**Battery rail transfer cart, 20 t**

**Who needs it**
- Steel fabricators, and the plant builders who equip their bays, move heavy work between halls on floor rails.
- One person on foot drives the cart. No cable or live rail may lie along the track.

**Load and duty**
- Payload 20 t, spread out or on one or two full-width bearers. Its centre may lie 200 mm off along the track and 100 mm off across it.
- Static proof load: 1.5 times the payload.
- 24 m/min on level track.
- 48 V supply and 2.2 kW drive, to suit the plants' chargers and spares.
- Four hours' driving per charge, half of it loaded. Charged on the cart.

**Size**
- Flat load surface at least 3.6 x 1.9 m, at most 620 mm above the rail.
- At most 4.6 x 2.5 m overall and 6.5 t empty, for the bay cranes.
- Track: 1,435 mm between the heads of 24 kg/m rail, heads 51 mm wide.
- At least 25 mm clear above the rail, wheel flanges excepted.

**Safety**
- Emergency stop within 0.5 m at full load and speed. Held when power fails.
- Can be stopped from any corner and from the driver's hand. Warns before moving. Stops itself at the track's ends.
- Can be towed with a flat battery.
- EN 60204-1; IEC 62485-3 for charging. Dusty indoor halls.

**Business**
- 100 a year, at a works cost of up to EUR 22,000.
- We weld, machine, cut gears, form sheet and tube, and paint. Regular suppliers cast, forge, mould, extrude, heat treat and plate, and sell electrical and drive parts.

The designer's answer:

**Twenty tonnes, 560 mm above the rail**

I start with the wheel load. I allow 5.5 t for the empty cart, so each of four wheels carries 13.5 kN of it. The payload adds 49 kN a wheel, times 1.14 and 1.14 for its offsets on a 2,800 mm wheelbase and 1,480 mm between wheel centres: 77 kN in all. On a 350 mm tread and a 51 mm rail head that is 77,000 / (350 x 51) = 4.3 N/mm2 over the full head. Its rounded corners narrow the contact, so I can't call that safe yet: the pressure must be worked out for the rail's true profile and steel, and the tread's hardness set to suit.

A straight beam above the wheels could be strong enough within 620 mm of height. But it gives the bearings only a downward face to bolt to, and braking pushes them sideways. I let two box beams drop between the axles instead. Each wheel then sits in an inside corner, with one face above its bearings and one beside them. The deck comes to 560 mm.

The beams are welded from 25 mm S235 plate. Their weakest place is over the wheels, where the webs are 217 mm deep. With bearers near both deck ends, one beam takes 61 kN at 0.55 m beyond the axle: 34 kN m. The two webs alone give 392 cm3, so 86 MPa, or 129 at proof load. Between the axles the stress is far lower, and thinner plate there is the first place to save mass.

Across the beams run hot-rolled channels, 400 mm deep in the middle and 180 near the ends, with 20 mm ribs between them under a 12 mm deck. At 100 carts a year and this cost, sawn channel and laser-cut plate win over any formed or cast frame: they need only welding fixtures.

**The battery lies under the load**

Four 12 V, 210 Ah lead-acid blocks give 10 kWh. Beside the deck they would cost load surface, so they hang between the two middle channels under a flush hatch, which must then carry the payload. Seven ribs of 100 x 20 mm span 580 mm. With 20 t on one bearer at mid-span, each takes 196 kN x 0.58 m / 4 / 7 = 4.1 kN m. Rib and plate together have about 62 cm3: 66 MPa, and 98 at proof load.

The pack is charged in place, so twelve slots in the hatch give 126 cm2 of vent. I estimate a need of up to 116 cm2. A load that covers them while charging defeats them, and the operating instructions must say so. That isn't enough: before release, a fan must flush the pockets between the ribs with fresh air, tested with the slots covered, and charging must be possible only while its airflow is sensed.

**One motor for two wheels**

I take 1.5 % of the weight as rolling resistance: 250 kN gives 3.75 kN. The motor gives 14 N m at 1,500 rpm. Through 67.7 to 1 and a cautious 87 % efficiency, which allows for cold oil and seals, that is 825 N m at the axle, or 4.7 kN at the rail. The wheels turn at 22 rpm, which is 24 m/min. The controller allows twice the current for starting, so (9.4 - 3.75) / 25.5 = 0.22 m/s2, and full speed comes in about 2 s.

Two motors, one at each wheel, would do away with the cross shaft, but double the reducers, brakes and motor controls. The cost aim decides for one motor, with a cross shaft and two gear couplings to the far wheel.

The reducer's hollow sleeve sits on the left wheel shaft, with the motor parallel to the axle. Two gear stages would need 8.2 to 1 each. A 17-tooth pinion of module 3 would then need a wheel about 420 mm across, on an axle only 175 mm above the rail. Three helical stages keep the last wheel to 224 mm. The gears are case-hardened 16MnCr5. Their flanks aren't ground, so extra backlash takes up the distortion from quenching, at some cost in noise. A bought shaft-mounted reducer would save three casting patterns. I haven't costed that comparison.

The brake is spring-applied, 32 N m, on the motor's tail. It gives 32 x 67.7 = 2,170 N m at the axle; friction in the three gear meshes, about 2 % each, raises that to 2,300. The last gear pair then carries 2,300 / 0.109 = 21 kN. Over 36 mm of width at module 3, with a tooth factor of about 3.3, that is near 640 MPa at the last pinion's roots, against 230 at rated pull, so that pinion needs watching in service. Before that, its root's life must be worked out for the expected number of brake stops; if it falls short, the last pair needs wider or coarser teeth. If one wheel takes all the brake torque through a 50 mm shaft end, the shear is about 100 MPa with the keyseat cut.

A lug on the reducer's nose, 413 mm from the axle, takes the reaction: 2,300 / 0.413 = 5.6 kN. It sits between rubber pads on a bolt under the deck, and the bolt's slot follows the axle's setting.

**Four wheels square, without boring the frame**

Bearing bores cut in the welded frame would need a machine that spans 2.8 m. I bolt eight ductile-iron bearing seats into the beams' corners instead. Each seat has two grooved faces, which fit tongues on finished pads. A single jig holds all sixteen pads while they are welded on, with packers of 0 to 8 mm filling the gaps to the frame. Shims of 0 to 4 mm in the grooves then square and level the axles.

Seats and wheels are sand cast: 800 and 400 a year pay for simple patterns. The seat casting is symmetric about its diagonal, so one pattern serves both hands. Each wheel runs between two 22218 spherical roller bearings, which forgive small tilts. Wheels are cast 42CrMo4, pressed on keyed shafts. The gear case and cover are cast iron. The case's bosses are much thicker than its 9 mm wall, so it needs risers and chills, and first castings must be cut open.

**Stops, wiring and bought parts**

Motor, brake, batteries, controller, bearings and seals are bought. Stop buttons at the four corners, on the pendant and on the radio lie in series on two channels. Any of them drops the contactor and the brake, except that the radio's stop is bridged while the key selects the pendant. An inductive switch near each axle reads a steel ramp between the rails. An alarm in each end plate sounds 2 s before the cart moves.

The cabinet hangs outside the right beam, under the deck's overhang. Looms cross the box beams in welded pipe sleeves and run on in conduit, with a loose loop to the motor.

**Building and servicing it**

The frame is welded, the pads are set from the jig, and then it is tapped and painted. It lies upside down while the wheel units go in: the left one with the reducer and motor on it, then the cross shaft, then the right one. Turned over, it takes the battery pack, loaded on the bench and craned in whole, then cabinet, looms and hatch. All three reducer oil seals go in from outside, so the case stays shut when they are changed.

**Against the brief**

- Payload and proof load: met by calculation for frame and hatch on a true track, at most 129 MPa in the sections worked above against a yield of 225 for S235 plate over 16 mm thick; the wheels' tread pressure is still to be worked out, and the proof test to be done. The frame is rigid and unsprung, so a poor track can load two wheels more than I assume; frame and wheels must still be worked out for a load on two diagonal wheels, and a limit set for the track's twist.
- Speed: met, 24 m/min. Supply and drive: met, 48 V and 2.2 kW, from batteries on board, so no cable or live rail lies along the track.
- Four hours: to be tested. I estimate 46 A loaded and 12 A empty, 29 A on average. With 80 % of 210 Ah that is 5.8 h.
- Load surface: met, 4.0 x 2.2 m. Height: met, 560 mm.
- Overall: met, 4.13 m over tow lug and front alarm, 2.2 m wide.
- Mass: met, about 5.1 t against 6.5: 4.1 t of frame, deck and hatch, 0.3 of batteries, 0.7 of wheels, drive and the rest; four M24 lifting points.
- Track: met, 15 mm total play between flanges and rails.
- Clearance: met. At the middle setting there are 30 mm under the bearing seats and 33 under the seat plates; the beams keep 50. With neither packer nor shim above a wheel, the frame comes down 6 mm there. Seat plates level with the seats would then miss by 1 mm, so they end 3 mm higher, which leaves 27.
- Stopping: to be tested. 2,170 N m is 12.4 kN at the rail, 0.49 m/s2 and 0.17 m, plus the relay's delay. The brake holds without power.
- Corner and hand stops, warning, end stops: met in the circuit, to be tested on the track.
- Towing: met, with a lug at the rear. A helper must hold the brake lever released by a lanyard.
- Charging on the cart: met, through a socket on the cabinet. Dust: to be tested; bearings, reducer and cabinet have seals.
- EN 60204-1: the isolator locks at off; the full check is to be done. IEC 62485-3: with the slots uncovered, to be checked against the charger's final current, as 126 cm2 is only 9 % over my estimate; not met under a load that covers them. The fan's flow, its place, the air's way through the pockets and the interlock's circuit are still to be worked out, and the model has neither fan nor interlock.
- Cost: not costed; parts and hours must be added up against the EUR 22,000 before release. One drive, stock channel, laser-cut plate and an unbored frame serve it.

design.py (build123d, millimetres) builds the pieces and their assembly, and ends with product, the parts list, where each made piece names the folder of its shop programs. Its other words: bodies: what moves as one, the first standing still; joins: how the copies of a body hold; joints: a tree, each at 0 in the pose drawn; after: joints that move first; holds_by: the pair that keeps a setting, or hand, or load; stops: copies that meet at the end of a range; couples: gears, screws, belts and cables; rolls: how it runs on the floor; springs: their two ends; order: each copy with the way it comes from, and how far; show: about six seconds of the product at work; along: threaded on before the wire is fixed; carries: the load of its use; yearly: how many are made in a year; spec: the ratings, loads, sizes and flows of such a product; drives: what moves each axis; tools: tool points with their payload; harnesses: wires and cables with their ends, holds and runs, cut to length. Part 1 of 5:

FILE: design.py
"""Battery rail transfer cart, 20 t: x across the rails, y along them, the driven end at -y."""
import math
from collections import namedtuple

from build123d import *


Key = namedtuple("Key", "shaft width height length shaft_depth hub_depth")  # DIN 6885 A
Ring = namedtuple("Ring", "bore outside width")
Circlip = namedtuple("Circlip", "groove slot thickness outside")  # DIN 471
Channel = namedtuple("Channel", "depth flange wall")
Stage = namedtuple("Stage", "module pinion wheel centres hand")  # hand: of the pinion, 1 for right
Gland = namedtuple("Gland", "thread length flats height cable nut_flats nut_height")
Block = namedtuple("Block", "length width height")
Fuse = namedtuple("Fuse", "length width height screws studs screw")

# ---- Main sizes
DECK_W, DECK_T = 2200, 12
DECK_L = 4000
DECK_LIP = 10  # the deck stands proud of end plates and skirts
DECK_HEIGHT = 560  # above the rail
WHEELBASE = 2800
TRACK = 1480  # wheel centres, for 1435 gauge on 24 kg/m rail
TREAD_D, FLANGE_D, WHEEL_W = 350, 390, 100
CLEARANCE = 50  # beams above the rail
AXLE_Y, AXLE_Z, WHEEL_X = WHEELBASE / 2, FLANGE_D / 2, TRACK / 2
RAIL_Z = AXLE_Z - TREAD_D / 2
DECK_Z = RAIL_Z + DECK_HEIGHT
UNDER = DECK_Z - DECK_T

# ---- Fits, threads and foundry allowances
BEARING_FIT = 0.02  # m6 journals
HOUSING_PLAY = 0.03  # G7 bearing bores
HUB_FIT, WHEEL_FIT = 0.05, 0.08  # interference on ground seats
GEAR_FIT, QUILL_FIT = 0.06, 0.1  # with their keys they bear a brake stop: 520 and 2300 N m
PILOT_PLAY, QUILL_PLAY = 0.05, 0.1  # the output wheel closes its sleeve's bore by 0.05
END_FLOAT, BEARING_FLOAT = 0.2, 0.4
LIP_GRIP = 0.02  # of the shaft's diameter, at a seal's sprung lip
SEAL_LEAD = {30: 3, 70: 4, 80: 4.5, 110: 5.5}  # DIN 3760: the lead-in of each shaft is so long, and starts so much under its diameter
SEAL_MOUTH, SEAL_MOUTH_ANGLE = 0.8, 30  # DIN 3760: lead-in of each seal's bore
BACKLASH = 0.05  # of the module, on each gear; it takes up the quench, as the flanks aren't ground
DRAFT, CAST_R, CAST_STOCK = 1.5, 3, 4
PITCH = {4: 0.7, 5: 0.8, 6: 1, 8: 1.25, 10: 1.5, 12: 1.75, 16: 2, 20: 2.5, 24: 3}
TAP_DRILL = {4: 3.3, 5: 4.2, 6: 5, 8: 6.8, 10: 8.5, 12: 10.2, 16: 14, 20: 17.5, 24: 21}
CLEAR = {4: 4.5, 5: 5.5, 6: 6.6, 8: 9, 10: 11, 12: 13.5, 24: 26}
FINE_PITCH = 1.5  # glands, plugs and panel fittings
DRILL_POINT = 140
EDGE_BREAK = 0.3  # on the cut edges of plates and castings that a hand meets, before welding and paint; small plates are tumbled

# ---- End plate, depths from the deck's underside
END_T, END_DEPTH, END_TIP, END_FOOT_X = 12, 263, 130, 895
ARCH_DEPTH, ARCH_FLAT, ARCH_R = 183, 850, 115
END_Y = DECK_L / 2 - DECK_LIP - END_T  # inner face
SKIRT_T, SKIRT_H, SKIRT_L = 12, 120, DECK_L - DECK_LIP
SKIRT_X = DECK_W / 2 - DECK_LIP - SKIRT_T  # inner face
ALARM_X, ALARM_Z, ALARM_D, ALARM_H, ALARM_STEM = 115, DECK_Z - 84, 75, 38, 26
PANEL_THREAD, PANEL_HOLE = 22, 22.5  # IEC 60947-5-1
LIFT_THREAD, LIFT_Y, LIFT_PLUG_L = 24, 1750, 35  # four swivel eyes screw through the deck into the box beams
TOW_LUG, TOW_HOLE, TOW_Z = Block(110, 100, 20), 40, 470  # on the rear plate, in line with its middle rib

# ---- Box beams
BEAM_T, BEAM_INSIDE, SOLE_W = 25, 160, 250
WEB_IN = WHEEL_X - BEAM_INSIDE / 2 - BEAM_T
WEB_OUT = WHEEL_X + BEAM_INSIDE / 2 + BEAM_T
SOLE_Z = RAIL_Z + CLEARANCE
RIB_T, SNIPE = 20, 20
WHEEL_SLOT, WHEEL_SLOT_R, WHEEL_ROOM = 116, 15, 210

# ---- Corner bearing seats, from the axle's centre line
WHEEL_BEARING = Ring(90, 160, 40)  # 22218
WHEEL_BORE = WHEEL_BEARING.outside + HOUSING_PLAY
WHEEL_SEAL = Ring(110, 130, 12)  # its lip faces the wheel, so that spent grease can leave
SEAT_D, SEAT_W, SEAT_GAP = 204, 70, 5
SEAT_FACE, SEAT_EAR, SEAT_EAR_T, SEAT_BOLT, SEAT_CORNER = 110, 145, 34, 124, 35
SEAT_RELIEF_R, SEAT_RELIEF_AT = 12, 104  # milled face under each bolt head
SEAT_LIP, SEAT_SHOULDER = 3, 16
SHOULDER_GAP = 2  # the outer rings stand clear of the seats' shoulders, so that the caps alone take the wheel's thrust
GROOVE_DEPTH, GROOVE_PLAY, SEAT_HOLE = 8, 0.3, 24  # the holes leave the M20 bolts room for the shims
PAD, TONGUE_W, TONGUE_H = Block(220, 45, 28), 40, 10  # each pad lies straight under a web
PACKER_T = 4  # chosen from 0 to 8, to fill the gap between the jigged pad and the welded frame
SHIM_T = 2  # chosen from 0 to 4, to square and level the axles
PAD_FACE = SEAT_FACE - GROOVE_DEPTH + SHIM_T
PLATE_FACE = PAD_FACE + PAD.height + PACKER_T
SEAT_PLATE_T, SEAT_PLATE_R, SEAT_SLOT_END = 20, 40, 175
SEAT_PLATE_END = 3 - SEAT_EAR  # higher than the seats' ends: with neither packer nor shim the frame comes down by 6, and still clears the rail by 27
PLATE_BACK = PLATE_FACE + SEAT_PLATE_T
SEAT_IN = WHEEL_W / 2 + SEAT_GAP  # along the axle, from the wheel's middle
SEAT_OUT = SEAT_IN + SEAT_W
BEARING_IN = SEAT_IN + SEAT_SHOULDER + SHOULDER_GAP
BEARING_OUT = BEARING_IN + WHEEL_BEARING.width
SHAFT_END = BEARING_OUT + 5
CAP_D, CAP_T, CAP_PCD, CAP_SCREWS = 200, 10, 180, 6
CAP_SPIGOT, CAP_SPIGOT_BORE = SEAT_OUT - BEARING_OUT - BEARING_FLOAT, 146
CAP_BOSS_D, CAP_BOSS_H = 112, 13
CAP_THREAD = 18
NIPPLE_AT = (0, 64)

# ---- Wheel
FLANGE_T, FLANGE_ANGLE, FLANGE_ROOT_R, RIM_CHAMFER = 20, 10, 5, 3
WHEEL_HUB_D, WHEEL_RIM_D, WHEEL_DISH = 160, 285, (18, 32)  # inner and outer dish
WEB_HOLE, WEB_HOLE_PCD, WEB_HOLES = 9, 222, 6
WHEEL_KEY = Key(100, 28, 16, 80, 10, 6.4)

# ---- Grid under the deck
DEEP, SHALLOW = Channel(400, 104, 14), Channel(180, 70, 10)  # hot-rolled, with flanges as thick as the web
BATTERY_BEAM_Y, BEAM_PITCH = 290, 390  # backs of the channels
DEEP_YS = [BATTERY_BEAM_Y + k * BEAM_PITCH for k in range(3)]
END_RIB_L = (END_Y - DEEP_YS[2] - DEEP.wall - SHALLOW.wall) / 2
SHALLOW_Y = DEEP_YS[2] + DEEP.wall + END_RIB_L
RIB_XS, DEEP_RIB_H, END_RIB_H = (-320, 0, 320), 300, 160
GUSSET_L, GUSSET_TIP, GUSSET_H, END_GUSSET_H = SKIRT_X - WEB_OUT, 110, 450, 200
HATCH_W, HATCH_L, HATCH_R, HATCH_GAP = 1160, 730, 20, 2
HATCH_SCREW_XS, HATCH_SCREW_Y = (-530, -170, 170, 530), 340
HATCH_RIB, HATCH_RIB_PITCH, HATCH_RIBS = Block(20, 2 * BATTERY_BEAM_Y - 10, 100), 180, 7  # the hatch alone bears 1.5 times the payload
HATCH_EYE_X = 2.5 * HATCH_RIB_PITCH
HATCH_VENT, HATCH_VENT_Y = (90, 12), 272  # IEC 62485-3: the charging gas leaves each pocket between the ribs by two slots, beyond the batteries' ends
PIPE_D, PIPE_WALL, PIPE_HOLE, PIPE_END = 60.3, 3.2, 61, 10
SLEEVE_Y, LOOM_Z, FEED_Z, CONDUIT_X = 560, 370, 230, 540
STATION_Y, CROSSING_Z = 1700, 490  # the corner stops, and the pipes that link them
SLEEVES = [(-SLEEVE_Y, LOOM_Z), (SLEEVE_Y, LOOM_Z), (SLEEVE_Y, FEED_Z), (-STATION_Y, CROSSING_Z), (STATION_Y, CROSSING_Z)]
SLEEVE_L = WEB_OUT - WEB_IN + 2 * PIPE_END
CONDUIT_L, CROSS_CONDUIT_L = 460, 900
BUSH, BUSH_LIP, BUSH_GRIP = Ring(53, 66, 12), 4, 1  # over each pipe end
LOOM_D, BRANCH_D = 34, 10
CLIP_XS, CLIP_INSET = (330, 50), 45  # under the shallow beams

# ---- Reducer: z along the axle from the case's split face, the motor at -x
STAGES = [Stage(2, 18, 73, 93, 1), Stage(2.5, 17, 67, 107, -1), Stage(3, 17, 72, 135, 1)]  # helical, 67.7 to 1, 24 m/min; the thrusts on each shaft oppose
SHAFT_XS = [-sum(s.centres for s in STAGES[k:]) for k in range(3)]
SPLIT_X = -434
CASE_NOSE, CASE_NOSE_H, CASE_TAIL, CASE_KNEE = -445, 110, 125, -40
CASE_INSIDE, CASE_FLOOR, CASE_WALL, COVER_T = 70, 8, 9, 12
LUG_X, LUG_Y, LUG_W, LUG_T, LUG_TIP, LUG_HOLE_Z, LUG_HOLE = -413, 12, 56, 26, 84, 57, 32  # it takes 5.6 kN at a brake stop, either way
LUG_BLEND_R, LUG_TIP_R = 18, 3
LUG_RIB, LUG_RIB_X, LUG_RIB_END = Block(36, 150, 11), -392, 4  # it ties the lug's foot to the bearings' pad
NOSE_RIM_X, LUG_SCREW_PITCH = -433, 76
LUG_SCREWS = [(NOSE_RIM_X, LUG_Y + s * LUG_SCREW_PITCH / 2) for s in (1, -1)]  # they keep the split face shut under the lug
RIM_SCREWS = [(x, s * y) for x, y in ((-428, 93), (-315, 103), (-195, 107), (-80, 112), (102, 102)) for s in (1, -1)]
CASE_SCREWS = RIM_SCREWS + LUG_SCREWS
CASE_CORNERS = RIM_SCREWS[:2] + RIM_SCREWS[-2:]  # drilled through, to clamp the case by
CASE_DOWELS = [(NOSE_RIM_X, -60), (60, 113)]
DOWEL_SLOT_L = 9  # the nose's dowel locates the cover; the tail's only clocks it, in a slot that points at the first
CASE_BOSS_D, CASE_THREAD, CASE_DRILL, DOWEL_D, DOWEL_L, DOWEL_PLAY = 22, 17, 21, 8, 24, 0.04
FAST_BEARING, SLOW_BEARING = Ring(30, 62, 16), Ring(80, 125, 22)  # 6206 and NJ 206 E, 6016
ROLLER_TRACK_D, ROLLER_RIB_D, ROLLER_RIB_W = 37.5, 41.2, 3  # NJ 206 E on the third shaft: 16 kN at a brake stop, against a static rating of 36
FAST_BORE, SLOW_BORE = FAST_BEARING.outside + HOUSING_PLAY, SLOW_BEARING.outside + HOUSING_PLAY
INPUT_SEAL, OUTPUT_SEAL = Ring(30, 47, 7), Ring(80, 100, 10)
FAST_SHOULDER_D, SLOW_SHOULDER_D, RELIEF, SEAL_LIP, LIP_GAP = 54, 114, 2, 3, 4
OUTPUT_BOSS_D = 150
OUTPUT_BOSS_H = SLOW_BEARING.width + RELIEF + OUTPUT_SEAL.width + SEAL_LIP
CASE_PAD_W, CASE_PAD_Z, COVER_PAD_W, COVER_PAD_Z = 84, 100, 92, 24
SPOT_DEPTH, SCREW_SPOT_D, PLUG_SPOT_D = 2, 17, 24
LID_D, LID_T, LID_PCD, LID_RECESS_D, LID_THREAD, LID_DRILL = 89, 8, 76, 50, 14, 17
LID_SPIGOT = COVER_PAD_Z - FAST_BEARING.width - BEARING_FLOAT
ORING_GROOVE_D, ORING_GROOVE_W, ORING_CORD, ORING_AT = 58.8, 2.7, 2, 3.5
DRAIN_AT, DRAIN_D, DRAIN_TIP = (-363, -88), 38, 72
LEVEL_AT, BREATHER_AT, PLUG_THREAD = (-84, -38), (-255, 80), 16  # the smallest wheel dips 30 into the oil
PLUG_RING = Ring(16.2, 20, 1.5)  # DIN 7603
RATING_PLATE, RATING_PLATE_AT = Block(55, 85, 1), (-28, 36)  # on the nose: y, z
LAST_WHEEL, LAST_PINION = (4, 40), (2, 43)  # from and to, along z
SECOND_WHEEL, SECOND_PINION = (43, 67), (41, 68)
FIRST_WHEEL, FIRST_PINION = (20, 40), (18, 52)
FIRST_HUB_D, FAST_COLLAR_D, SLOW_COLLAR_D = 58, 36, 90
SLOW_FLANGE_D, SLOW_FLANGE_GAP = 112, 1  # the flanges on each side of the output wheel; the sleeve's runs so far from its bearing
SPACER_FLANGE_T, SPACER_RECESS_D = 2, 114  # the spacer's is sunk flush in the wheel, 3 from the second wheel's teeth, of which the end floats take 0.85
SPACER_Z = LAST_WHEEL[1] - SPACER_FLANGE_T
THRUST_RING_W = CASE_INSIDE - SECOND_WHEEL[1]
QUILL = (-OUTPUT_BOSS_H - 5, CASE_INSIDE + OUTPUT_BOSS_H + 5)
GEAR_KEY, AXLE_KEY = Key(34, 10, 8, 20, 5, 3.3), Key(60, 18, 11, 110, 7, 4.4)
QUILL_KEY = Key(105, 28, 16, 28, 10, 6.4)  # form B; the fit alone holds 2800 N m, and the key alone takes a brake stop at 220 MPa
QUILL_KEYSEAT_Z, QUILL_KEYSEAT_R = 5, 4.5  # the seat's closed end, toward the bearing; the spacer shuts the other
QUILL_KEY_Z = QUILL_KEYSEAT_Z + QUILL_KEYSEAT_R + QUILL_KEY.length / 2
QUILL_CLIP = Circlip(57, 2.15, 2, 68.6)

# ---- Motor bell, motor and brake
BELL_D, BELL_L, BELL_FLANGE_D, BELL_FLANGE_T, BELL_FLOOR = 175, 47, 218, 14, 12
BELL_PILOT_D, BELL_PILOT_H, BELL_BORE, BELL_PCD, BELL_RIB_T = 70, 3, 58, 100, 10
MOTOR_D, MOTOR_L, MOTOR_SPIGOT, MOTOR_PCD = 175, 308, 130, 194
SHIELD_D, SHIELD_T, BAND, POLE_SCREW_ZS = 186, 16, (228, 287), (93, 172)
BAND_LAP, BAND_RIVET_PITCH = (188, 206), 20  # the brush band's seam, in degrees
INPUT_KEY, MOTOR_KEY, BRAKE_KEY = Key(24, 8, 7, 18, 4, 3.3), Key(28, 8, 7, 18, 4, 3.3), Key(20, 6, 6, 20, 3.5, 2.8)
STUB_L, JAW_D, JAW_HUB_L, JAW_GAP, JAWS, JAW_ANGLE, SPIDER = 20, 55, 18, 18, 4, 25, Ring(29, 36, 14)  # shaft ends and their jaw coupling
MOTOR_Z = CASE_PAD_Z + BELL_L
INPUT_STUB = CASE_PAD_Z
MOTOR_SHOULDER = 2 * JAW_HUB_L + JAW_GAP - BELL_L
MOTOR_STUDS, FIELD_AT, MOTOR_BOARD, MOTOR_BOARD_W = (110, 150), 190, 102, 36  # terminals on the side toward the axle
BRAKE_D, BRAKE_L, BRAKE_PCD, BRAKE_HUB, BRAKE_LEAD_Z = 148, 54.9, 132, Ring(20, 42, 25), 30
BRAKE_DISC_T, BRAKE_PLATE_T = 10, 8
BRAKE_GAP = 0.3  # the air gap, across which the magnet draws the plate off the disc
YOKE, YOKE_Z, PIVOT_D, LEVER_L, LEVER_THROW = Ring(154, 162, 16), 32, 8, 160, 10  # the brake's hand release; it has no catch, and frees the brake only while it is held
RETURN_WIRE, RETURN_D, RETURN_TURNS, RETURN_LEGS, RETURN_SKEW = 1.6, 17.6, 2.25, (24, 20), 110  # its return spring, wound up by 30 degrees
LEVER_STOP_D, LANYARD_HOLE = 5, 6  # for a tow it is held by a lanyard from beside the track

# ---- Torque support
HANGER, HANGER_X = Channel(100, 50, 8), -511
FOOT_WELD = 6  # the foot is set back by a fillet's leg under each flange of the channel, and the fillet fills that corner
FOOT = Block(HANGER.depth - 2 * FOOT_WELD, 100, 16)
FOOT_SLOT = (34, 18)  # the bolt follows the axle's setting by 9 each way along the track
BUFFER, PAD_PLATE, TORQUE_WASHER = Ring(28, 56, 30), Ring(17, 56, 10), Ring(17, 40, 6)
TUBE_L, TUBE_WALL = 76, 5  # it sets each pad's squeeze to 4; the nut's 200 N m press it with 70 kN, and it yields at 128
TORQUE_THREAD, TORQUE_BOLT_L, SPLIT_PIN_AT = 16, 140, 134  # head up; a split pin locks the castle nut
CASTLE_NUT_H, CROWN_D, CROWN_H, CROWN_SLOT = 19, 22, 6, 4.5  # DIN 935
SPLIT_PIN_HOLE, SPLIT_PIN_D, SPLIT_PIN_L, SPLIT_PIN_EYE, SPLIT_PIN_OPEN = 4, 3.6, 32, 7.1, 60  # ISO 1234
TORQUE_X, TORQUE_Y = SPLIT_X - LUG_HOLE_Z, LUG_X - AXLE_Y
FOOT_Z = AXLE_Z + LUG_Y + TUBE_L / 2 + PAD_PLATE.width

# ---- Gear couplings and cross shaft
HUB_KEY = Key(50, 14, 9, 70, 5.5, 3.8)
HUB_D, HUB_L, HUB_TEETH = 70, 82, (18, 36)
HUB_GAP, GEARED_GAP = 3.5, 7  # from the flanges' joint to a wheel shaft, and to the cross shaft, which so floats 4.2 at each end
COUPLING_MODULE, COUPLING_TEETH, COUPLING_PLAY = 3, 30, 0.3
SHELL_D, SHELL_L, SHELL_FLANGE_D, SHELL_FLANGE_T, SHELL_PCD, SHELL_BOLTS = 120, 62, 170, 16, 145, 6
SHELL_RECESS, SHELL_BOLT_HOLE = 20, 10.2
RIGID_HUB_D, SPIGOT_D, SPIGOT_H = 110, 106, 3  # the wheel shafts' halves are rigid: they centre the sleeves, and limit the cross shaft's end float
GREASE_PLUG, GREASE_PLUG_L = 8, 10  # in each sleeve's rim
SHELL_BORE = COUPLING_MODULE * (COUPLING_TEETH - 1.5)
COUPLING_SEAL = Ring(70, 100, 10)
RIGHT_COUPLING_X = 448
LEFT_COUPLING_X = -230  # behind the motor
CROSS_SHAFT_D, CROSS_SHAFT_L = 55, RIGHT_COUPLING_X - LEFT_COUPLING_X - 2 * GEARED_GAP

# ---- Battery
BATTERY, BATTERY_PITCH, POLE_X, POLE_Y, POLE_H = Block(240, 522, 218), 245, 65, -215, 6
BATTERY_XS = [(k - 1.5) * BATTERY_PITCH for k in range(4)]
BOOT, BOOT_SNOUT = Ring(19.4, 26, 23), Block(24, 23, 23)  # over each power stud outside the cabinet, and those of the isolator
TRAY, TRAY_T, TRAY_R, TRAY_Z = Block(1090, 575, 100), 8, 10, UNDER - DEEP.depth  # the pack is loaded on the bench and craned in whole
LEDGE, LEDGE_Y, TRAY_BOLTS = Block(TRAY.length, 120, 20), 280, (1020, 490)
TRAY_LUG, TRAY_LUG_HOLE, TRAY_LUG_Y, TRAY_LUG_Z = Block(255, 80, 10), 40, 120, TRAY_Z + 27
BAR, ROD_X, ROD_L = Block(1040, 60, 15), 495, 260
CLEAT, CLEAT_GAP = Block(900, 6, 80), 2  # the cleats lean on the tray's walls, and lead each block in from 12 aside
BAR_Z = TRAY_Z + TRAY_T + BATTERY.height
FUSE, FUSE_X, FUSE_BODY_W, FUSE_CATCH_Z = Fuse(140, 40, 22, 124, 60, 6), 380, 24, 16
PLUG, PACK_SOCKET, PACK_SOCKET_AT, PACK_SOCKET_SCREWS = Block(54.4, 22, 25.4), Block(60, 80, 30), (200, 10), 28.6  # SB175
BAR_CLIP_XS, BAR_CLIP_Y = (-260, -20), -11
FEED_AT = (585, 430)  # x and z of the gland in the battery beam: beyond the tray's end, where the unplugged lead hangs clear of the pack

# ---- Cabinet on the right beam; places on its panel are (y, z)
CABINET, CABINET_T, CABINET_Z = Block(840, 330, 180), 2, 262
BATTEN, BATTEN_THREAD, BATTEN_DRILL = Block(40, 300, 20), 14, 17
BATTEN_X = WEB_OUT + BATTEN.height
STRAP, STRAP_STUDS, STRAP_HOLE, STUD_L, STUD_IN = Block(1000, 40, 5), 960, 10, 30, 12  # the cabinet hangs on four studs by two straps
CABINET_X = BATTEN_X + STRAP.height
FRONT_X = CABINET_X + CABINET.height
PANEL, PANEL_Y, PANEL_SCREWS, PANEL_GAP = Block(660, 280, 6), -46, (624, 244), 6  # the panel spreads the controller's heat
PANEL_X = CABINET_X + CABINET_T + PANEL_GAP + PANEL.height
OPENING = (672, 290)
DOOR, DOOR_T, LOCK_GRIP, LOCK_Y = Block(704, 322, 12), 1.5, 16, 310
DOOR_SEAL_W, DOOR_SEAL_H = 10, 14  # the shut door squeezes it by 1.5, which the cam's ramp draws
DOOR_X = FRONT_X - CABINET_T + LOCK_GRIP
HINGE_D, HINGE_L, HINGE_OFF, HINGE_LEAF, HINGE_SPAN = 12, 60, 7, 17, 200  # the door's halves lie between the fixed ones, so that it can't be lifted
HINGE_PIN, HINGE_PIN_L = 6, 50  # driven in flush once the door is hung; its far end lies in a blind hole
HINGE_X, HINGE_Y = FRONT_X + HINGE_OFF, PANEL_Y - DOOR.length / 2 - HINGE_LEAF
STRIP_Y, SELECTOR_Z, GAUGE_Z, ISOLATOR_Z, SOCKET_Z = 350, 385, 320, 240, 155  # controls beside the door
GAUGE_D, SOCKET_D, SELECTOR = 52, 40, Block(40, 40, 45)
GLAND_50, GLAND_32, GLAND_20 = Gland(50, 14, 62, 46, 35, 60, 9.5), Gland(32, 9, 36, 35, 20, 41, 7), Gland(20, 8, 25, 27, 8.5, 26, 6)
GASKET_T, GASKET_SET = 1.5, 1.2  # under each gland: free, and tightened
FRONT_GLAND = (985, LOOM_Z)  # x, z
AERIAL, AERIAL_STUD, AERIAL_AT, AERIAL_JACK = Ring(12, 46, 15), 14, (995, 200), (20, 10, 8)
LOOM_GLAND, FEED_GLAND, PENDANT_GLAND = (935, LOOM_Z), (935, FEED_Z), (935, 160)
DIN_Z, DIN_Y, DIN_L, DIN_SCREW_PITCH = 352, -25, 570, 250
DUCT, DUCT_Y, DUCT_SCREW_PITCH = Block(580, 40, 40), -30, 265
STRIP_YS, STRIP_WAYS, STRIP_PITCH = (-270, 139, 216, 62), 12, 6.2  # terminals: front loom, rear loom, pendant, supply
JUMPER_PRONG, JUMPER_H = Block(2, 3, 12), 5
SHORT_JUMPERS, LONG_JUMPERS = [(0, 4), (1, 4), (1, 10), (3, 1), (3, 3)], [(3, 5), (3, 9)]  # over two and four ways: strip, first way
STRIP = Block(STRIP_WAYS * STRIP_PITCH, 50, 46)
RELAY, RECEIVER, SAFETY, CONVERTER = Block(30, 76, 70), Block(70, 76, 58), Block(45, 90, 110), Block(55, 90, 100)
RELAY_Y, RECEIVER_Y, SAFETY_Y, CONVERTER_Y = -205, -145, -77, -12
CONTROLLER, CONTROLLER_AT, CONTROLLER_SCREWS = Block(200, 105, 60), (-241, 180), (184, 89)
CONTROLLER_STUDS = {"A1": (-55, 20), "A2": (-20, 20), "B+": (70, 25), "B-": (70, 0), "C-": (70, -25)}
CONTROLLER_FIELD, LOGIC_Y = (20, 30), 15
CONTACTOR, CONTACTOR_AT, CONTACTOR_SCREWS, CONTACTOR_STUD = Block(64, 44, 70), (40, 190), 84, 20
CONTROL_FUSE, CONTROL_FUSE_AT = Fuse(110, 40, 22, 96, 50, 5), (165, 170)
ISOLATOR_STUDS = {"battery": (18, 0), "drive": (-16, 16), "charge": (-16, -16)}
FITTING_DEPTH, STOP_TRAVEL, ISOLATOR_SQUARE = 36, 5, 8
HASP_D, HASP_T, HASP_PEG, HASP_PEG_AT = 60, 3, 5, (0, -24)  # under the isolator's nut; its peg passes the cabinet's face into the switch
EYE_R, EYE_GAP, EYE_W, EYE_Z, SHACKLE_HOLE = 42, 2, 18, 29, 8.5  # the eyes of hasp and handle line up at OFF only, and a padlock then also keeps the handle on
HANDLE, HANDLE_Z, HANDLE_EYE_T = Block(50, 13, 18), 18, 5
FOOT_T, DUCT_T, CLIP_T, WIRE_H = 5, 1.5, 2.2, 20  # under the screws of units, duct and clips; wire entries above the panel

# ---- Corner stops, travel switches, pendant and transmitter
STATION, STATION_SCREWS, STATION_GLANDS = Block(68, 68, 53), (54, 40), 25
STOP_H, STOP_RECESS, STATION_WINDOW = 39, 2, (120, 80)  # the skirt guards each head, in a window that takes a palm
STATION_X, STATION_Z = SKIRT_X + SKIRT_T - STOP_RECESS - STOP_H - STATION.height, UNDER - SKIRT_H / 2
STOP_PLATE_W, STOP_PLATE_T, STOP_PLATE_REACH = 84, 10, 65
SENSOR_D, SENSOR_L, SENSOR_X, SENSOR_Y = 30, 80, 565, 1212  # a ramp 60 wide clears the bearing seats at full flange play
SENSOR_PLATE_W, SENSOR_PLATE_T, SENSOR_PLATE_Z = 56, 10, 120
HOLDER, HOLDER_T, HOLDER_Y, HOLDER_Z = Block(320, 200, 70), 4, 880, 120
HOLDER_SCREWS, HOLDER_SCREW_H = PANEL_SCREWS[1], 48
PENDANT, PENDANT_STOP, TRANSMITTER = Block(200, 66, 56), -68, Block(160, 48, 36)
NOZZLE_L, SOCKET_L = 22, 10

X, Y, Z = Vector(1, 0, 0), Vector(0, 1, 0), Vector(0, 0, 1)
UP, DOWN = (Align.CENTER, Align.CENTER, Align.MIN), (Align.CENTER, Align.CENTER, Align.MAX)


# ======== Sketches and features that several pieces share

def place(origin, x_dir=X, z_dir=Z):
    return Location(Plane(origin=origin, x_dir=x_dir, z_dir=z_dir))


def polar(radius, degrees):
    return radius * math.cos(math.radians(degrees)), radius * math.sin(math.radians(degrees))


def bolt_circle(pcd, count, start=0):
    return [polar(pcd / 2, start + 360 * k / count) for k in range(count)]


def corners(length, width, x=0, y=0):
    return [(x + i * length / 2, y + j * width / 2) for i in (-1, 1) for j in (-1, 1)]


def outline(*points):
    """A polygon through (x, y), or (x, y, radius) for a rounded corner."""
    area = sum(a[0] * b[1] - a[1] * b[0] for a, b in zip(points, points[1:] + points[:1]))
    with BuildSketch() as shape:
        Polygon(*[p[:2] for p in (points if area > 0 else points[::-1])], align=None)
        for x, y, radius in (p for p in points if len(p) == 3):
            fillet(shape.vertices().sort_by_distance((x, y, 0))[0], radius)
    return shape.sketch


def half_section(*points):
    """The section of a round piece through (diameter, z), or (diameter, z, chamfer)."""
    spots, path = [Vector(p[0] / 2, p[1]) for p in points], []
    for k, (point, spot) in enumerate(zip(points, spots)):
        neighbours = (spots[k - 1], spots[(k + 1) % len(spots)])
        path += [spot + (n - spot).normalized() * point[2] for n in neighbours] if len(point) == 3 else [spot]
    return Plane.XZ * outline(*[(p.X, p.Y) for p in path])


def stepped_bore(start, *steps, lead_in=1):
    """The section of a bore that opens at z = start and narrows by steps of (diameter, z of its floor)."""
    mouth, way = steps[0][0], math.copysign(1, steps[0][1] - start)
    points = [(0, start - way), (mouth + 2 * lead_in + 2, start - way), (mouth, start + way * lead_in)]
    for (d, floor), (next_d, _) in zip(steps, [*steps[1:], (0, 0)]):
        points += [(d, floor), (next_d, floor)]
    return half_section(*points)


def bore_tool(start, *steps):
    with BuildPart() as tool:
        revolve(stepped_bore(start, *steps), Axis.Z)
    return tool.part


def seal_lead(d, end, way):
    """The two corners of a shaft's lead-in for a seal, from z = end onward along way."""
    lead = SEAL_LEAD[round(d)]
    return [(round(d) - lead, end), (d, end + way * lead)]


def seal_seat(size, start, floor):
    """A seal's bore, which opens at z = start."""
    lead = math.copysign(SEAL_MOUTH / math.tan(math.radians(SEAL_MOUTH_ANGLE)), floor - start)
    with BuildPart() as tool:
        revolve(half_section((0, start), (size.outside + 2 * SEAL_MOUTH, start), (size.outside, start + lead), (size.outside, floor), (0, floor)), Axis.Z)
    return tool.part


def drill_tip(d):
    return d / 2 / math.tan(math.radians(DRILL_POINT / 2))


def blind_hole(d, depth, drill, drilled):
    """A tapped or reamed hole down from z = 0, with the drilled hole under it."""
    with BuildPart() as hole:
        revolve(half_section((0, 0), (d, 0), (d, -depth), (drill, -depth), (drill, -drilled), (0, -drilled - drill_tip(drill))), Axis.Z)
    return hole.part


def u_section(width, height, t, radius):
    """Bent sheet: a U that stands on y = 0."""
    half = width / 2
    return outline((-half, height), (-half, 0, radius + t), (half, 0, radius + t), (half, height),
                   (half - t, height), (half - t, t, radius), (t - half, t, radius), (t - half, height))


def pan(size, t, radius, edge_break=0):
    """A sheet with four edges bent up, and a relief at each corner."""
    with BuildPart() as sheet:
        for plane, width, length in ((Plane.XZ, size.length, size.width), (Plane.YZ, size.width, size.length)):
            with BuildPart():
                walls = extrude(plane * u_section(width, size.height, t, radius), length / 2 - radius - 2 * t, both=True)
                if edge_break:
                    chamfer(walls.edges().filter_by(plane) + walls.edges().filter_by(Axis((0, 0, 0), plane.z_dir)).group_by(Axis.Z)[-1], edge_break)
    return sheet.part


def channel(size, length):
    """Along x, its back on z = 0."""
    with BuildPart() as beam:
        with BuildSketch(Plane.YZ):
            Rectangle(size.depth, size.flange, align=(Align.CENTER, Align.MIN))
            with Locations((0, size.wall)):
                Rectangle(size.depth - 2 * size.wall, size.flange, align=(Align.CENTER, Align.MIN), mode=Mode.SUBTRACT)
        extrude(amount=length / 2, both=True)
    return beam.part


def tube(outside, bore, length, lead_in=0):
    with BuildPart() as piece:
        Cylinder(outside / 2, length, align=UP)
        Hole(bore / 2)
        if lead_in:
            chamfer(piece.edges().filter_by(GeomType.CIRCLE), lead_in)
    return piece.part


def key_place(key, z):
    """A key's place on its shaft, on the +x side."""
    return place((key.shaft / 2 - key.shaft_depth, 0, z), Z, X)


def keyseat(key, z):
    with BuildPart() as seat:
        with BuildSketch(Plane(key_place(key, z))):
            SlotOverall(key.length, key.width)
        extrude(amount=key.height)
    return seat.part


def keyway(key):
    with BuildPart() as way:
        Box(key.shaft / 2 + key.hub_depth, key.width, 400, align=(Align.MIN, Align.CENTER, Align.CENTER))
    return way.part


def transverse(module, teeth, helix):
    """Pitch radius and pressure angle, square to the axis, of teeth cut by a 20 degree hob."""
    slant = math.cos(math.radians(helix))
    return module * teeth / 2 / slant, math.atan(math.tan(math.radians(20)) / slant)


def half_tooth(module, teeth, radius, backlash, helix=0):
    """Half the angle, in degrees, that an involute tooth spans at this radius."""
    pitch, pressure = transverse(module, teeth, helix)
    angle = math.acos(min(1, pitch * math.cos(pressure) / radius))
    return math.degrees((math.pi / 2 - backlash / module) / teeth + math.tan(pressure) - pressure - math.tan(angle) + angle)


def gear_outline(module, teeth, z, helix=0):
    """A gear's section at height z, with a tooth on +x."""
    pitch, pressure = transverse(module, teeth, helix)
    tip, root = pitch + module, pitch - 1.25 * module
    foot = max(root, pitch * math.cos(pressure))
    flank = [(r, half_tooth(module, teeth, r, BACKLASH * module, helix)) for r in (foot + (tip - foot) * f for f in (0, 0.12, 0.35, 0.65, 1))]
    with BuildLine() as tooth:
        for side in (-1, 1):
            points = [polar(r, side * a) for r, a in flank]
            ThreePointArc(*points[:3])
            ThreePointArc(*points[2:])
            if foot > root:
                Line(polar(root, side * flank[0][1]), points[0])
        CenterArc((0, 0), tip, -flank[-1][1], 2 * flank[-1][1])
        CenterArc((0, 0), root, flank[0][1], 360 / teeth - 2 * flank[0][1])
    return Pos(0, 0, z) * Face(Wire([edge.rotate(Axis.Z, 360 * k / teeth) for k in range(teeth) for edge in tooth.edges()]))


def helix_angle(stage, teeth):
    """Of the stage's pinion or wheel: what brings the pair to its centres; positive for a right hand."""
    hand = stage.hand if teeth == stage.pinion else -stage.hand
    return hand * math.degrees(math.acos(stage.module * (stage.pinion + stage.wheel) / 2 / stage.centres))


def helical_teeth(stage, teeth, faces, mesh):
    """With a tooth on +x in the middle of the mesh, which is as wide as the stage's wheel."""
    helix = helix_angle(stage, teeth)
    twist = math.degrees(math.tan(math.radians(helix)) / transverse(stage.module, teeth, helix)[0])  # a millimetre
    section = Rot(0, 0, twist * (faces[0] - middle(mesh))) * gear_outline(stage.module, teeth, faces[0], helix)
    return Solid.extrude_linear_with_rotation(section, (0, 0, faces[0]), span(faces) * Z, twist * span(faces))


def drafted(shape, start, end):
    """A cast body on this outline, which narrows by the draft from z = start to z = end."""
    with BuildPart() as body:
        extrude(shape, abs(end - start), taper=DRAFT)
        if end < start:
            mirror(about=Plane.XY, mode=Mode.REPLACE)
    return Pos(0, 0, start) * body.part


def disc(d, at=(0, 0)):
    with BuildSketch() as shape, Locations(at):
        Circle(d / 2)
    return shape.sketch


def rims(builder, *heights):
    """The outer edges of the machined faces at these heights, where they meet the cast skin."""
    level = builder.faces().filter_by(Plane.XY)
    return [edge for z in heights for face in level.filter_by_position(Axis.Z, z - 0.01, z + 0.01) for edge in face.outer_wire().edges()]


def boss_edge(d, start, z, way):
    """What breaks the edge of a drafted boss that is d across at z = start; its face at z looks along way."""
    rim = d - 2 * abs(z - start) * math.tan(math.radians(DRAFT))
    with BuildPart() as tool:
        revolve(half_section((rim - 2 * EDGE_BREAK, z), (rim + 2 * EDGE_BREAK, z), (rim + 2 * EDGE_BREAK, z - 2 * way * EDGE_BREAK)), Axis.Z)
    return tool.part


def span(ends):
    return ends[1] - ends[0]


def middle(ends):
    return (ends[0] + ends[1]) / 2



def make_deck_plate():
    with BuildPart() as deck:
        with BuildSketch():
            RectangleRounded(DECK_W, DECK_L, 5)
            RectangleRounded(HATCH_W + 2 * HATCH_GAP, HATCH_L + 2 * HATCH_GAP, HATCH_R + HATCH_GAP, mode=Mode.SUBTRACT)
        extrude(amount=DECK_T)
        with GridLocations(TRACK, 2 * LIFT_Y, 2, 2):
            Hole(CLEAR[LIFT_THREAD] / 2)
        chamfer(deck.edges().filter_by(Plane.XY), EDGE_BREAK)
    return deck.part


HATCH_SCREWS = [(x, side * HATCH_SCREW_Y) for side in (-1, 1) for x in HATCH_SCREW_XS]
HATCH_SINK = 26.9  # ISO 10642 M12


def make_hatch():
    with BuildPart() as hatch:
        with BuildSketch():
            RectangleRounded(HATCH_W, HATCH_L, HATCH_R)
            with GridLocations(HATCH_RIB_PITCH, 2 * HATCH_VENT_Y, HATCH_RIBS - 1, 2):
                SlotOverall(*HATCH_VENT, mode=Mode.SUBTRACT)
        extrude(amount=DECK_T)
        chamfer(hatch.edges().filter_by(Plane.XY), EDGE_BREAK)
        with Locations(*[(x, y, DECK_T) for x, y in HATCH_SCREWS]):
            CounterSinkHole(CLEAR[12] / 2, HATCH_SINK / 2, counter_sink_angle=90)
        with GridLocations(2 * HATCH_EYE_X, 0, 2, 1):
            Hole(6)  # M12 for lifting eyes
    return hatch.part


def make_hatch_rib():
    with BuildPart() as rib:
        Box(*HATCH_RIB, align=DOWN)
    return rib.part


def lug(size, hole):
    """From x = 0 to its round end."""
    eye = size.length - size.width / 2
    with BuildPart() as plate:
        with BuildSketch():
            Rectangle(eye, size.width, align=(Align.MIN, Align.CENTER))
            with Locations((eye, 0)):
                Circle(size.width / 2)
                Circle(hole / 2, mode=Mode.SUBTRACT)
        extrude(amount=size.height)
    return plate.part


def make_tow_lug():
    with BuildPart() as plate:
        add(lug(TOW_LUG, TOW_HOLE))
        chamfer(plate.edges().filter_by(Plane.XY), EDGE_BREAK)
    return plate.part


def make_end_plate():
    rise = END_DEPTH - ARCH_DEPTH
    run = math.sqrt(4 * ARCH_R * rise - rise ** 2)  # two equal arcs make the S-curve
    crown, turn, foot = [(ARCH_FLAT / 2 + f * run, -ARCH_DEPTH - f * rise) for f in (0, 0.5, 1)]
    with BuildPart() as plate:
        with BuildSketch():
            with BuildLine():
                Polyline(crown, (0, -ARCH_DEPTH), (0, 0), (SKIRT_X, 0), (SKIRT_X, -END_TIP), (END_FOOT_X, -END_DEPTH), foot)
                TangentArc(foot, turn, tangent=(-1, 0))
                TangentArc(crown, turn, tangent=(1, 0))
            make_face()
            mirror(about=Plane.YZ)
            with Locations((ALARM_X, ALARM_Z - UNDER)):
                Circle(PANEL_HOLE / 2, mode=Mode.SUBTRACT)
        extrude(amount=END_T, dir=Z)
        chamfer(plate.edges().filter_by(Plane.XY), EDGE_BREAK)
    return plate.part


def make_skirt():
    with BuildPart() as skirt:
        with BuildSketch():
            Rectangle(SKIRT_L, SKIRT_H)
            with GridLocations(2 * STATION_Y, 0, 2, 1):
                RectangleRounded(*STATION_WINDOW, 20, mode=Mode.SUBTRACT)
        extrude(amount=SKIRT_T)
        chamfer(skirt.edges().filter_by(Plane.XY), EDGE_BREAK)
    return skirt.part


def make_beam_web():
    knee, soffit, sole = AXLE_Y - PLATE_BACK, AXLE_Z + PLATE_BACK, SOLE_Z + BEAM_T
    half = [(END_Y, UNDER), (END_Y, soffit), (knee, soffit, SEAT_PLATE_R + SEAT_PLATE_T - 2), (knee, sole)]
    with BuildPart() as web:
        extrude(outline(*half, *[(-y, *rest) for y, *rest in half[::-1]]), BEAM_T)
        with Locations(*SLEEVES):
            Hole(PIPE_HOLE / 2)
    return web.part


def make_top_flange():
    with BuildPart() as flange:
        Box(BEAM_INSIDE, 2 * END_Y, BEAM_T, align=UP)
        with GridLocations(0, 2 * LIFT_Y, 1, 2):
            Hole(LIFT_THREAD / 2)
    return flange.part


def make_bottom_flange():
    with BuildPart() as flange:
        with BuildSketch():
            Rectangle(SOLE_W, 2 * (AXLE_Y - PLATE_BACK))
            with Locations((0, AXLE_Y), (0, -AXLE_Y)):
                RectangleRounded(WHEEL_SLOT, 2 * WHEEL_ROOM, WHEEL_SLOT_R, mode=Mode.SUBTRACT)
        extrude(amount=BEAM_T)
        chamfer(flange.edges().filter_by(Plane.XY), EDGE_BREAK)
    return flange.part


def diaphragm(height):
    """Its sniped corners pass the beam's long welds and vent the box."""
    with BuildPart() as plate:
        with BuildSketch() as shape:
            Rectangle(BEAM_INSIDE, height, align=(Align.CENTER, Align.MAX))
            chamfer(shape.vertices(), SNIPE)
        extrude(amount=RIB_T)
    return plate.part


def make_diaphragm():
    return diaphragm(UNDER - SOLE_Z - 2 * BEAM_T)


def make_end_diaphragm():
    return diaphragm(UNDER - BEAM_T - AXLE_Z - PLATE_BACK)


def make_seat_plate():
    """About the wheel's centre, +x toward the middle of the cart; the wheel runs in its fork."""
    tip = AXLE_Y - END_Y
    with BuildPart() as plate:
        extrude(Plane.XZ * outline((tip, PLATE_FACE), (PLATE_FACE, PLATE_FACE, SEAT_PLATE_R), (PLATE_FACE, SEAT_PLATE_END), (PLATE_BACK, SEAT_PLATE_END),
                                   (PLATE_BACK, PLATE_BACK, SEAT_PLATE_R + SEAT_PLATE_T), (tip, PLATE_BACK)), SOLE_W / 2, both=True)
        with BuildSketch():
            RectangleRounded(2 * SEAT_SLOT_END, WHEEL_SLOT, WHEEL_SLOT_R)
        extrude(amount=WHEEL_ROOM, both=True, mode=Mode.SUBTRACT)
        ends = plate.edges().filter_by(Axis.Y)
        chamfer(plate.edges().filter_by(Plane.XZ).filter_by(lambda e: e.length > SEAT_PLATE_T + 1) + plate.edges().filter_by(GeomType.CIRCLE).filter_by(Plane.XY)
                + ends.group_by(Axis.X)[0] + ends.group_by(Axis.Z)[0], EDGE_BREAK)
    return plate.part


PAD_HOLE_X = SEAT_EAR - SEAT_BOLT - PAD.length / 2


def make_bearing_pad():
    with BuildPart() as pad:
        Box(PAD.length, TONGUE_W, TONGUE_H, align=DOWN)
        with Locations((0, 0, -TONGUE_H)):
            Box(PAD.length, PAD.width, PAD.height - TONGUE_H, align=DOWN)
        chamfer(pad.edges().group_by(Axis.Z)[-1].filter_by(Axis.X), 1)
        with Locations((PAD_HOLE_X, 0)):
            Hole(10)  # M20
    return pad.part


def pad_liner(width, thickness):
    with BuildPart() as liner:
        Box(PAD.length, width, thickness, align=UP)
        with Locations((PAD_HOLE_X, 0)):
            Hole(SEAT_HOLE / 2)
    return liner.part


def make_pad_packer():
    return pad_liner(PAD.width, PACKER_T)


def make_seat_shim():
    return pad_liner(TONGUE_W - 1, SHIM_T)


DEEP_Z = UNDER - DEEP.depth / 2  # middle of the deep channels
FEED_HOLE = (-FEED_AT[0], FEED_AT[1] - DEEP_Z)
HATCH_HOLES = [(x, DEEP.depth / 2, HATCH_SCREW_Y - BATTERY_BEAM_Y) for x in HATCH_SCREW_XS]
CONDUIT_HOLES = [(side * CONDUIT_X, LOOM_Z - DEEP_Z) for side in (-1, 1)]
CLIP_HOLES = [(side * x, -SHALLOW.depth / 2, CLIP_INSET) for side in (-1, 1) for x in CLIP_XS]


def make_battery_beam():
    with BuildPart() as beam:
        add(channel(DEEP, 2 * WEB_IN))
        with Locations(FEED_HOLE):
            Hole(GLAND_32.thread / 2)
        with Locations(*[place(at, X, Y) for at in HATCH_HOLES]):
            Hole(6, DEEP.wall)  # M12
    return beam.part


LEDGE_HOLES = [(side * TRAY_BOLTS[0] / 2, TRAY_BOLTS[1] / 2 - LEDGE_Y) for side in (-1, 1)]


def make_tray_ledge():
    with BuildPart() as ledge:
        Box(*LEDGE, align=DOWN)
        with Locations(*LEDGE_HOLES):
            Hole(6)  # M12
    return ledge.part


def make_cross_beam():
    with BuildPart() as beam:
        add(channel(DEEP, 2 * WEB_IN))
        with Locations(*CONDUIT_HOLES):
            Hole(PIPE_HOLE / 2)
    return beam.part


def make_end_beam():
    with BuildPart() as beam:
        add(channel(SHALLOW, 2 * WEB_IN))
        with Locations(*[place(at, X, -Y) for at in CLIP_HOLES]):
            Hole(3, SHALLOW.wall)  # M6
    return beam.part


def rib_outline(length, height):
    """Coped at x = 0 for a channel's top flange."""
    cope_l, cope_h = DEEP.flange - DEEP.wall + 5, DEEP.wall + 11
    return outline((0, -height), (length, -height), (length, 0), (cope_l, 0), (cope_l, -cope_h, 10), (0, -cope_h))


def make_deep_rib():
    with BuildPart() as rib:
        extrude(rib_outline(BEAM_PITCH - DEEP.wall, DEEP_RIB_H), RIB_T)
    return rib.part


def make_end_rib():
    with BuildPart() as rib:
        extrude(rib_outline(END_RIB_L, END_RIB_H), RIB_T)
        with Locations((STATION_Y - SHALLOW_Y - SHALLOW.wall, CROSSING_Z - UNDER)):
            Hole(PIPE_HOLE / 2)
    return rib.part


def gusset_outline(height):
    return outline((0, -SNIPE), (0, -height), (SNIPE, -height), (GUSSET_L, -GUSSET_TIP), (GUSSET_L, 0), (SNIPE, 0))


def make_gusset():
    with BuildPart() as gusset:
        extrude(gusset_outline(GUSSET_H), RIB_T)
        chamfer(gusset.edges().filter_by(Plane.XY), EDGE_BREAK)
    return gusset.part


def make_end_gusset():
    with BuildPart() as gusset:
        extrude(gusset_outline(END_GUSSET_H), RIB_T)
        chamfer(gusset.edges().filter_by(Plane.XY), EDGE_BREAK)
    return gusset.part


def make_outrigger():
    with BuildPart() as outrigger:
        extrude(gusset_outline(GUSSET_TIP), RIB_T)
        chamfer(outrigger.edges().filter_by(Plane.XY), EDGE_BREAK)
    return outrigger.part


def make_beam_sleeve():
    return tube(PIPE_D, PIPE_D - 2 * PIPE_WALL, SLEEVE_L)


def make_conduit():
    return tube(PIPE_D, PIPE_D - 2 * PIPE_WALL, CONDUIT_L)


def make_cross_conduit():
    return tube(PIPE_D, PIPE_D - 2 * PIPE_WALL, CROSS_CONDUIT_L)


def make_drive_bracket():
    return channel(HANGER, UNDER - FOOT_Z - FOOT.height)


def make_bracket_foot():
    with BuildPart() as foot:
        with BuildSketch():
            RectangleRounded(FOOT.length, FOOT.width, 5)
            with Locations((TORQUE_X - HANGER_X, 0)):
                SlotOverall(*FOOT_SLOT, rotation=90, mode=Mode.SUBTRACT)
        extrude(amount=FOOT.height)
    return foot.part


def make_stop_bracket():
    """Its edge at +x is welded to a gusset; the station's glands pass its slot."""
    half = STOP_PLATE_W / 2
    with BuildPart() as bracket:
        with BuildSketch():
            add(outline((-half, -half, 8), (STOP_PLATE_REACH, -half), (STOP_PLATE_REACH, half), (-half, half, 8)))
            SlotCenterToCenter(STATION_GLANDS, 26, mode=Mode.SUBTRACT)
        extrude(amount=STOP_PLATE_T)
        with Locations(*corners(*STATION_SCREWS)):
            Hole(2)  # M4
    return bracket.part


def make_switch_bracket():
    half = SENSOR_PLATE_W / 2
    with BuildPart() as bracket:
        extrude(outline((-half, -half, 12), (WEB_IN - SENSOR_X, -half), (WEB_IN - SENSOR_X, half), (-half, half, 12)), SENSOR_PLATE_T)
        Hole(SENSOR_D / 2 + 0.5)
    return bracket.part


BATTEN_HOLES = [(0, side * PANEL_SCREWS[1] / 2) for side in (-1, 1)]


def make_batten():
    with BuildPart() as batten:
        Box(*BATTEN, align=DOWN)
        with Locations(*BATTEN_HOLES):
            add(blind_hole(8, BATTEN_THREAD, TAP_DRILL[8], BATTEN_DRILL), mode=Mode.SUBTRACT)
    return batten.part


# ======== Wheel units: z along the axle from the wheel's middle, outward

def wheel_dish(side):
    """The section of the cast hollow between hub and rim; side -1 is the flange's."""
    depth = WHEEL_DISH[side > 0]
    floor, mouth = side * (WHEEL_W / 2 - depth), side * (WHEEL_W / 2 + 10)
    lean = (depth + 10) * math.tan(math.radians(10))
    hub, rim = WHEEL_HUB_D / 2, WHEEL_RIM_D / 2
    return Plane.XZ * outline((hub, mouth), (hub + lean, floor, 10), (rim - lean, floor, 10), (rim, mouth))

def wheel_section():
    face, bore, tread, tip = WHEEL_W / 2, WHEEL_KEY.shaft / 2, TREAD_D / 2, FLANGE_D / 2
    root = FLANGE_T - face
    crest = root - (tip - RIM_CHAMFER - tread) * math.tan(math.radians(FLANGE_ANGLE))
    return Plane.XZ * outline(
        (bore, 1 - face), (bore + 1, -face), (tip - RIM_CHAMFER, -face), (tip, RIM_CHAMFER - face), (tip, crest - RIM_CHAMFER), (tip - RIM_CHAMFER, crest),
        (tread, root, FLANGE_ROOT_R), (tread, face - RIM_CHAMFER), (tread - RIM_CHAMFER, face), (bore + 1, face), (bore, face - 1))


def make_wheel():
    with BuildPart() as wheel:
        revolve(wheel_section(), Axis.Z)
        for side in (-1, 1):
            revolve(wheel_dish(side), Axis.Z, mode=Mode.SUBTRACT)
        add(keyway(WHEEL_KEY), mode=Mode.SUBTRACT)
        with Locations(*bolt_circle(WEB_HOLE_PCD, WEB_HOLES)):
            Hole(WEB_HOLE / 2)  # clamping holes: too large for the lathe, it is roughed on the mill before its tread is ground
    return wheel.part


def circlip_groove(clip, z, way):
    return half_section((clip.groove, z), (clip.outside, z), (clip.outside, z + way * clip.slot), (clip.groove, z + way * clip.slot))


def wheel_shaft(*steps):
    """Journals, wheel seat and collar; then, inward, any further steps as (diameter, z of its end); a seal runs on the first."""
    journal, seat, collar = WHEEL_BEARING.bore + BEARING_FIT, WHEEL_KEY.shaft + WHEEL_FIT, WHEEL_SEAL.bore
    points = [(0, SHAFT_END), (journal, SHAFT_END, 1), (journal, WHEEL_W / 2 - 1), (seat, WHEEL_W / 2 - 1, 1), (seat, -WHEEL_W / 2),
              (collar, -WHEEL_W / 2, 0.5), *seal_lead(collar, -BEARING_IN, 1)[::-1], (journal, -BEARING_IN), (journal, -SHAFT_END, 1)]
    for k, (d, end) in enumerate(steps):
        points += [(d, points[-1][1]), *([(d, end, 1)] if k else seal_lead(d, end, 1)[::-1])]
    with BuildPart() as shaft:
        revolve(half_section(*points, (0, points[-1][1])), Axis.Z)
        add(keyseat(WHEEL_KEY, 0), mode=Mode.SUBTRACT)
    return shaft.part


SHORT_SHAFT_END = RIGHT_COUPLING_X + HUB_GAP - WHEEL_X
LONG_SHAFT_END = HUB_GAP - LEFT_COUPLING_X - WHEEL_X
QUILL_SEAT = [-WHEEL_X - SPLIT_X - z for z in QUILL]


def make_idle_shaft():
    return wheel_shaft()


def make_short_drive_shaft():
    with BuildPart() as shaft:
        add(wheel_shaft((OUTPUT_SEAL.bore, SHORT_SHAFT_END + HUB_L), (HUB_KEY.shaft + HUB_FIT, SHORT_SHAFT_END)))
        add(keyseat(HUB_KEY, SHORT_SHAFT_END + HUB_L / 2), mode=Mode.SUBTRACT)
    return shaft.part


def make_long_drive_shaft():
    with BuildPart() as shaft:
        add(wheel_shaft((OUTPUT_SEAL.bore, QUILL_SEAT[0]), (AXLE_KEY.shaft - QUILL_PLAY, LONG_SHAFT_END + HUB_L), (HUB_KEY.shaft + HUB_FIT, LONG_SHAFT_END)))
        revolve(circlip_groove(QUILL_CLIP, QUILL_SEAT[1], -1), Axis.Z, mode=Mode.SUBTRACT)
        add(keyseat(AXLE_KEY, middle(QUILL_SEAT)), mode=Mode.SUBTRACT)
        add(keyseat(HUB_KEY, LONG_SHAFT_END + HUB_L / 2), mode=Mode.SUBTRACT)
    return shaft.part


def make_wheel_spacer():
    bore, length = WHEEL_BEARING.bore + 0.2, BEARING_IN - WHEEL_W / 2
    with BuildPart() as spacer:
        revolve(half_section((bore, length, 1), *seal_lead(WHEEL_SEAL.bore, length, -1), (WHEEL_SEAL.bore, 0, 1), (bore, 0, 1)), Axis.Z)
    return spacer.part


def bearing_seat_casting():
    """Symmetric about its diagonal, so that one casting serves both hands; the cap's side is up."""
    face, under = SEAT_FACE + CAST_STOCK + 1, SEAT_FACE - SEAT_EAR_T - CAST_STOCK - 1
    with BuildPart() as casting:
        with BuildSketch(mode=Mode.PRIVATE) as shape:
            Circle(SEAT_D / 2)
            add(outline((-SEAT_EAR, face), (-SEAT_EAR, under), (0, under), (under, 0), (under, -SEAT_EAR), (face, -SEAT_EAR),
                        (face, face - SEAT_CORNER), (face - SEAT_CORNER, face)))
            fillet([v for v in shape.vertices() if abs(math.hypot(v.X, v.Y) - SEAT_D / 2) < 0.01], 8)
        add(drafted(shape.sketch, SEAT_W + CAST_STOCK, -CAST_STOCK))
    return casting.part


SEAT_BORES = [(WHEEL_BORE, SEAT_SHOULDER), (WHEEL_SEAL.outside, SEAT_LIP), (WHEEL_SEAL.bore + LIP_GAP, 0)]
SEAT_SIDES = [place((0, 0, SEAT_W / 2), X, Y), place((0, 0, SEAT_W / 2), Y, X)]  # z toward each grooved face, the ear at -x


def make_bearing_seat():
    with BuildPart() as seat:
        add(bearing_seat_casting())
        with Locations((SEAT_FACE, SEAT_FACE, 0)):
            Box(2 * SEAT_EAR, 2 * SEAT_EAR, SEAT_W, align=(Align.MAX, Align.MAX, Align.MIN), mode=Mode.INTERSECT)
        for side in SEAT_SIDES:
            with Locations(side * Pos(0, 0, SEAT_FACE - GROOVE_DEPTH)):
                Box(3 * SEAT_EAR, TONGUE_W + GROOVE_PLAY, PAD.height, align=UP, mode=Mode.SUBTRACT)
            with Locations(side * Pos(-SEAT_BOLT, 0, SEAT_FACE)):
                Hole(SEAT_HOLE / 2, 2 * SEAT_EAR_T)
            with BuildSketch(Plane(side * place((-SEAT_EAR, 0, SEAT_FACE - SEAT_EAR_T - SEAT_RELIEF_R), X, Y))):
                SlotCenterToCenter(2 * (SEAT_EAR - SEAT_RELIEF_AT), 2 * SEAT_RELIEF_R)
            extrude(amount=SEAT_W, both=True, mode=Mode.SUBTRACT)
        chamfer(rims(seat, 0, SEAT_W), EDGE_BREAK)
        revolve(stepped_bore(SEAT_W, *SEAT_BORES), Axis.Z, mode=Mode.SUBTRACT)
        add(seal_seat(WHEEL_SEAL, SEAT_SHOULDER, SEAT_LIP), mode=Mode.SUBTRACT)
        with Locations(*[(x, y, SEAT_W) for x, y in bolt_circle(CAP_PCD, CAP_SCREWS)]):
            add(blind_hole(10, CAP_THREAD, TAP_DRILL[10], SEAT_W), mode=Mode.SUBTRACT)
    return seat.part


def wheel_cap(*centre):
    """Flange on z = 0, the spigot that holds the outer ring below it; centre closes the section."""
    spigot = WHEEL_BEARING.outside - 2 * PILOT_PLAY
    with BuildPart() as cap:
        revolve(half_section((CAP_SPIGOT_BORE, 0), (CAP_SPIGOT_BORE, -CAP_SPIGOT, 0.5), (spigot, -CAP_SPIGOT, 1), (spigot, 0),
                             (CAP_D, 0, 0.5), (CAP_D, CAP_T, 1.5), *centre), Axis.Z)
        with Locations(*bolt_circle(CAP_PCD, CAP_SCREWS)):
            Hole(CLEAR[10] / 2)
        with Locations(NIPPLE_AT):
            Hole(4)  # M8 x 1, DIN 71412
    return cap.part


def make_blind_cap():
    return wheel_cap((0, CAP_T), (0, 0))


def make_open_cap():
    lip = OUTPUT_SEAL.bore + LIP_GAP
    with BuildPart() as cap:
        add(wheel_cap((CAP_BOSS_D, CAP_T), (CAP_BOSS_D, CAP_BOSS_H, 1), (lip, CAP_BOSS_H), (lip, 0)))
        add(seal_seat(OUTPUT_SEAL, CAP_BOSS_H, SEAL_LIP), mode=Mode.SUBTRACT)
    return cap.part


# ======== Cross shaft and gear couplings

def make_cross_shaft():
    seat, end = HUB_KEY.shaft + HUB_FIT, CROSS_SHAFT_L / 2
    half = [(0, end), (seat, end, 1), (seat, end - HUB_L), (CROSS_SHAFT_D, end - HUB_L)]
    with BuildPart() as shaft:
        revolve(half_section(*half, *[(d, -z, *rest) for d, z, *rest in half[::-1]]), Axis.Z)
        for side in (-1, 1):
            add(keyseat(HUB_KEY, side * (end - HUB_L / 2)), mode=Mode.SUBTRACT)
    return shaft.part


def make_coupling_hub():
    with BuildPart() as hub:
        revolve(half_section((0, 0), (HUB_D, 0, 1), *seal_lead(HUB_D, HUB_L, -1)[::-1], (0, HUB_L)), Axis.Z)
        extrude(gear_outline(COUPLING_MODULE, COUPLING_TEETH, HUB_TEETH[0]), span(HUB_TEETH), dir=Z)  # teeth not crowned
        revolve(hub_bore(HUB_KEY, 0, HUB_L), Axis.Z, mode=Mode.SUBTRACT)
        add(keyway(HUB_KEY), mode=Mode.SUBTRACT)
    return hub.part


def hub_bore(key, start, end, lead_in=0.8):
    mouth = key.shaft + 2 * lead_in
    return half_section((0, start), (mouth, start), (key.shaft, start + lead_in), (key.shaft, end - lead_in), (mouth, end), (0, end))


def coupling_spline():
    """The corners of the sleeve's broached inner teeth."""
    pitch = COUPLING_MODULE * COUPLING_TEETH / 2
    flank = [(r, half_tooth(COUPLING_MODULE, COUPLING_TEETH, r, -COUPLING_PLAY)) for r in (SHELL_BORE / 2 + 0.1, pitch, pitch + 1.2 * COUPLING_MODULE)]
    gap = [(r, -a) for r, a in flank] + flank[::-1]
    return [polar(r, 360 * k / COUPLING_TEETH + a) for k in range(COUPLING_TEETH) for r, a in gap]


GREASE_HOLE = Rot(0, 0, 180 / SHELL_BOLTS) * place((SHELL_FLANGE_D / 2, 0, SHELL_FLANGE_T / 2), Z, X)
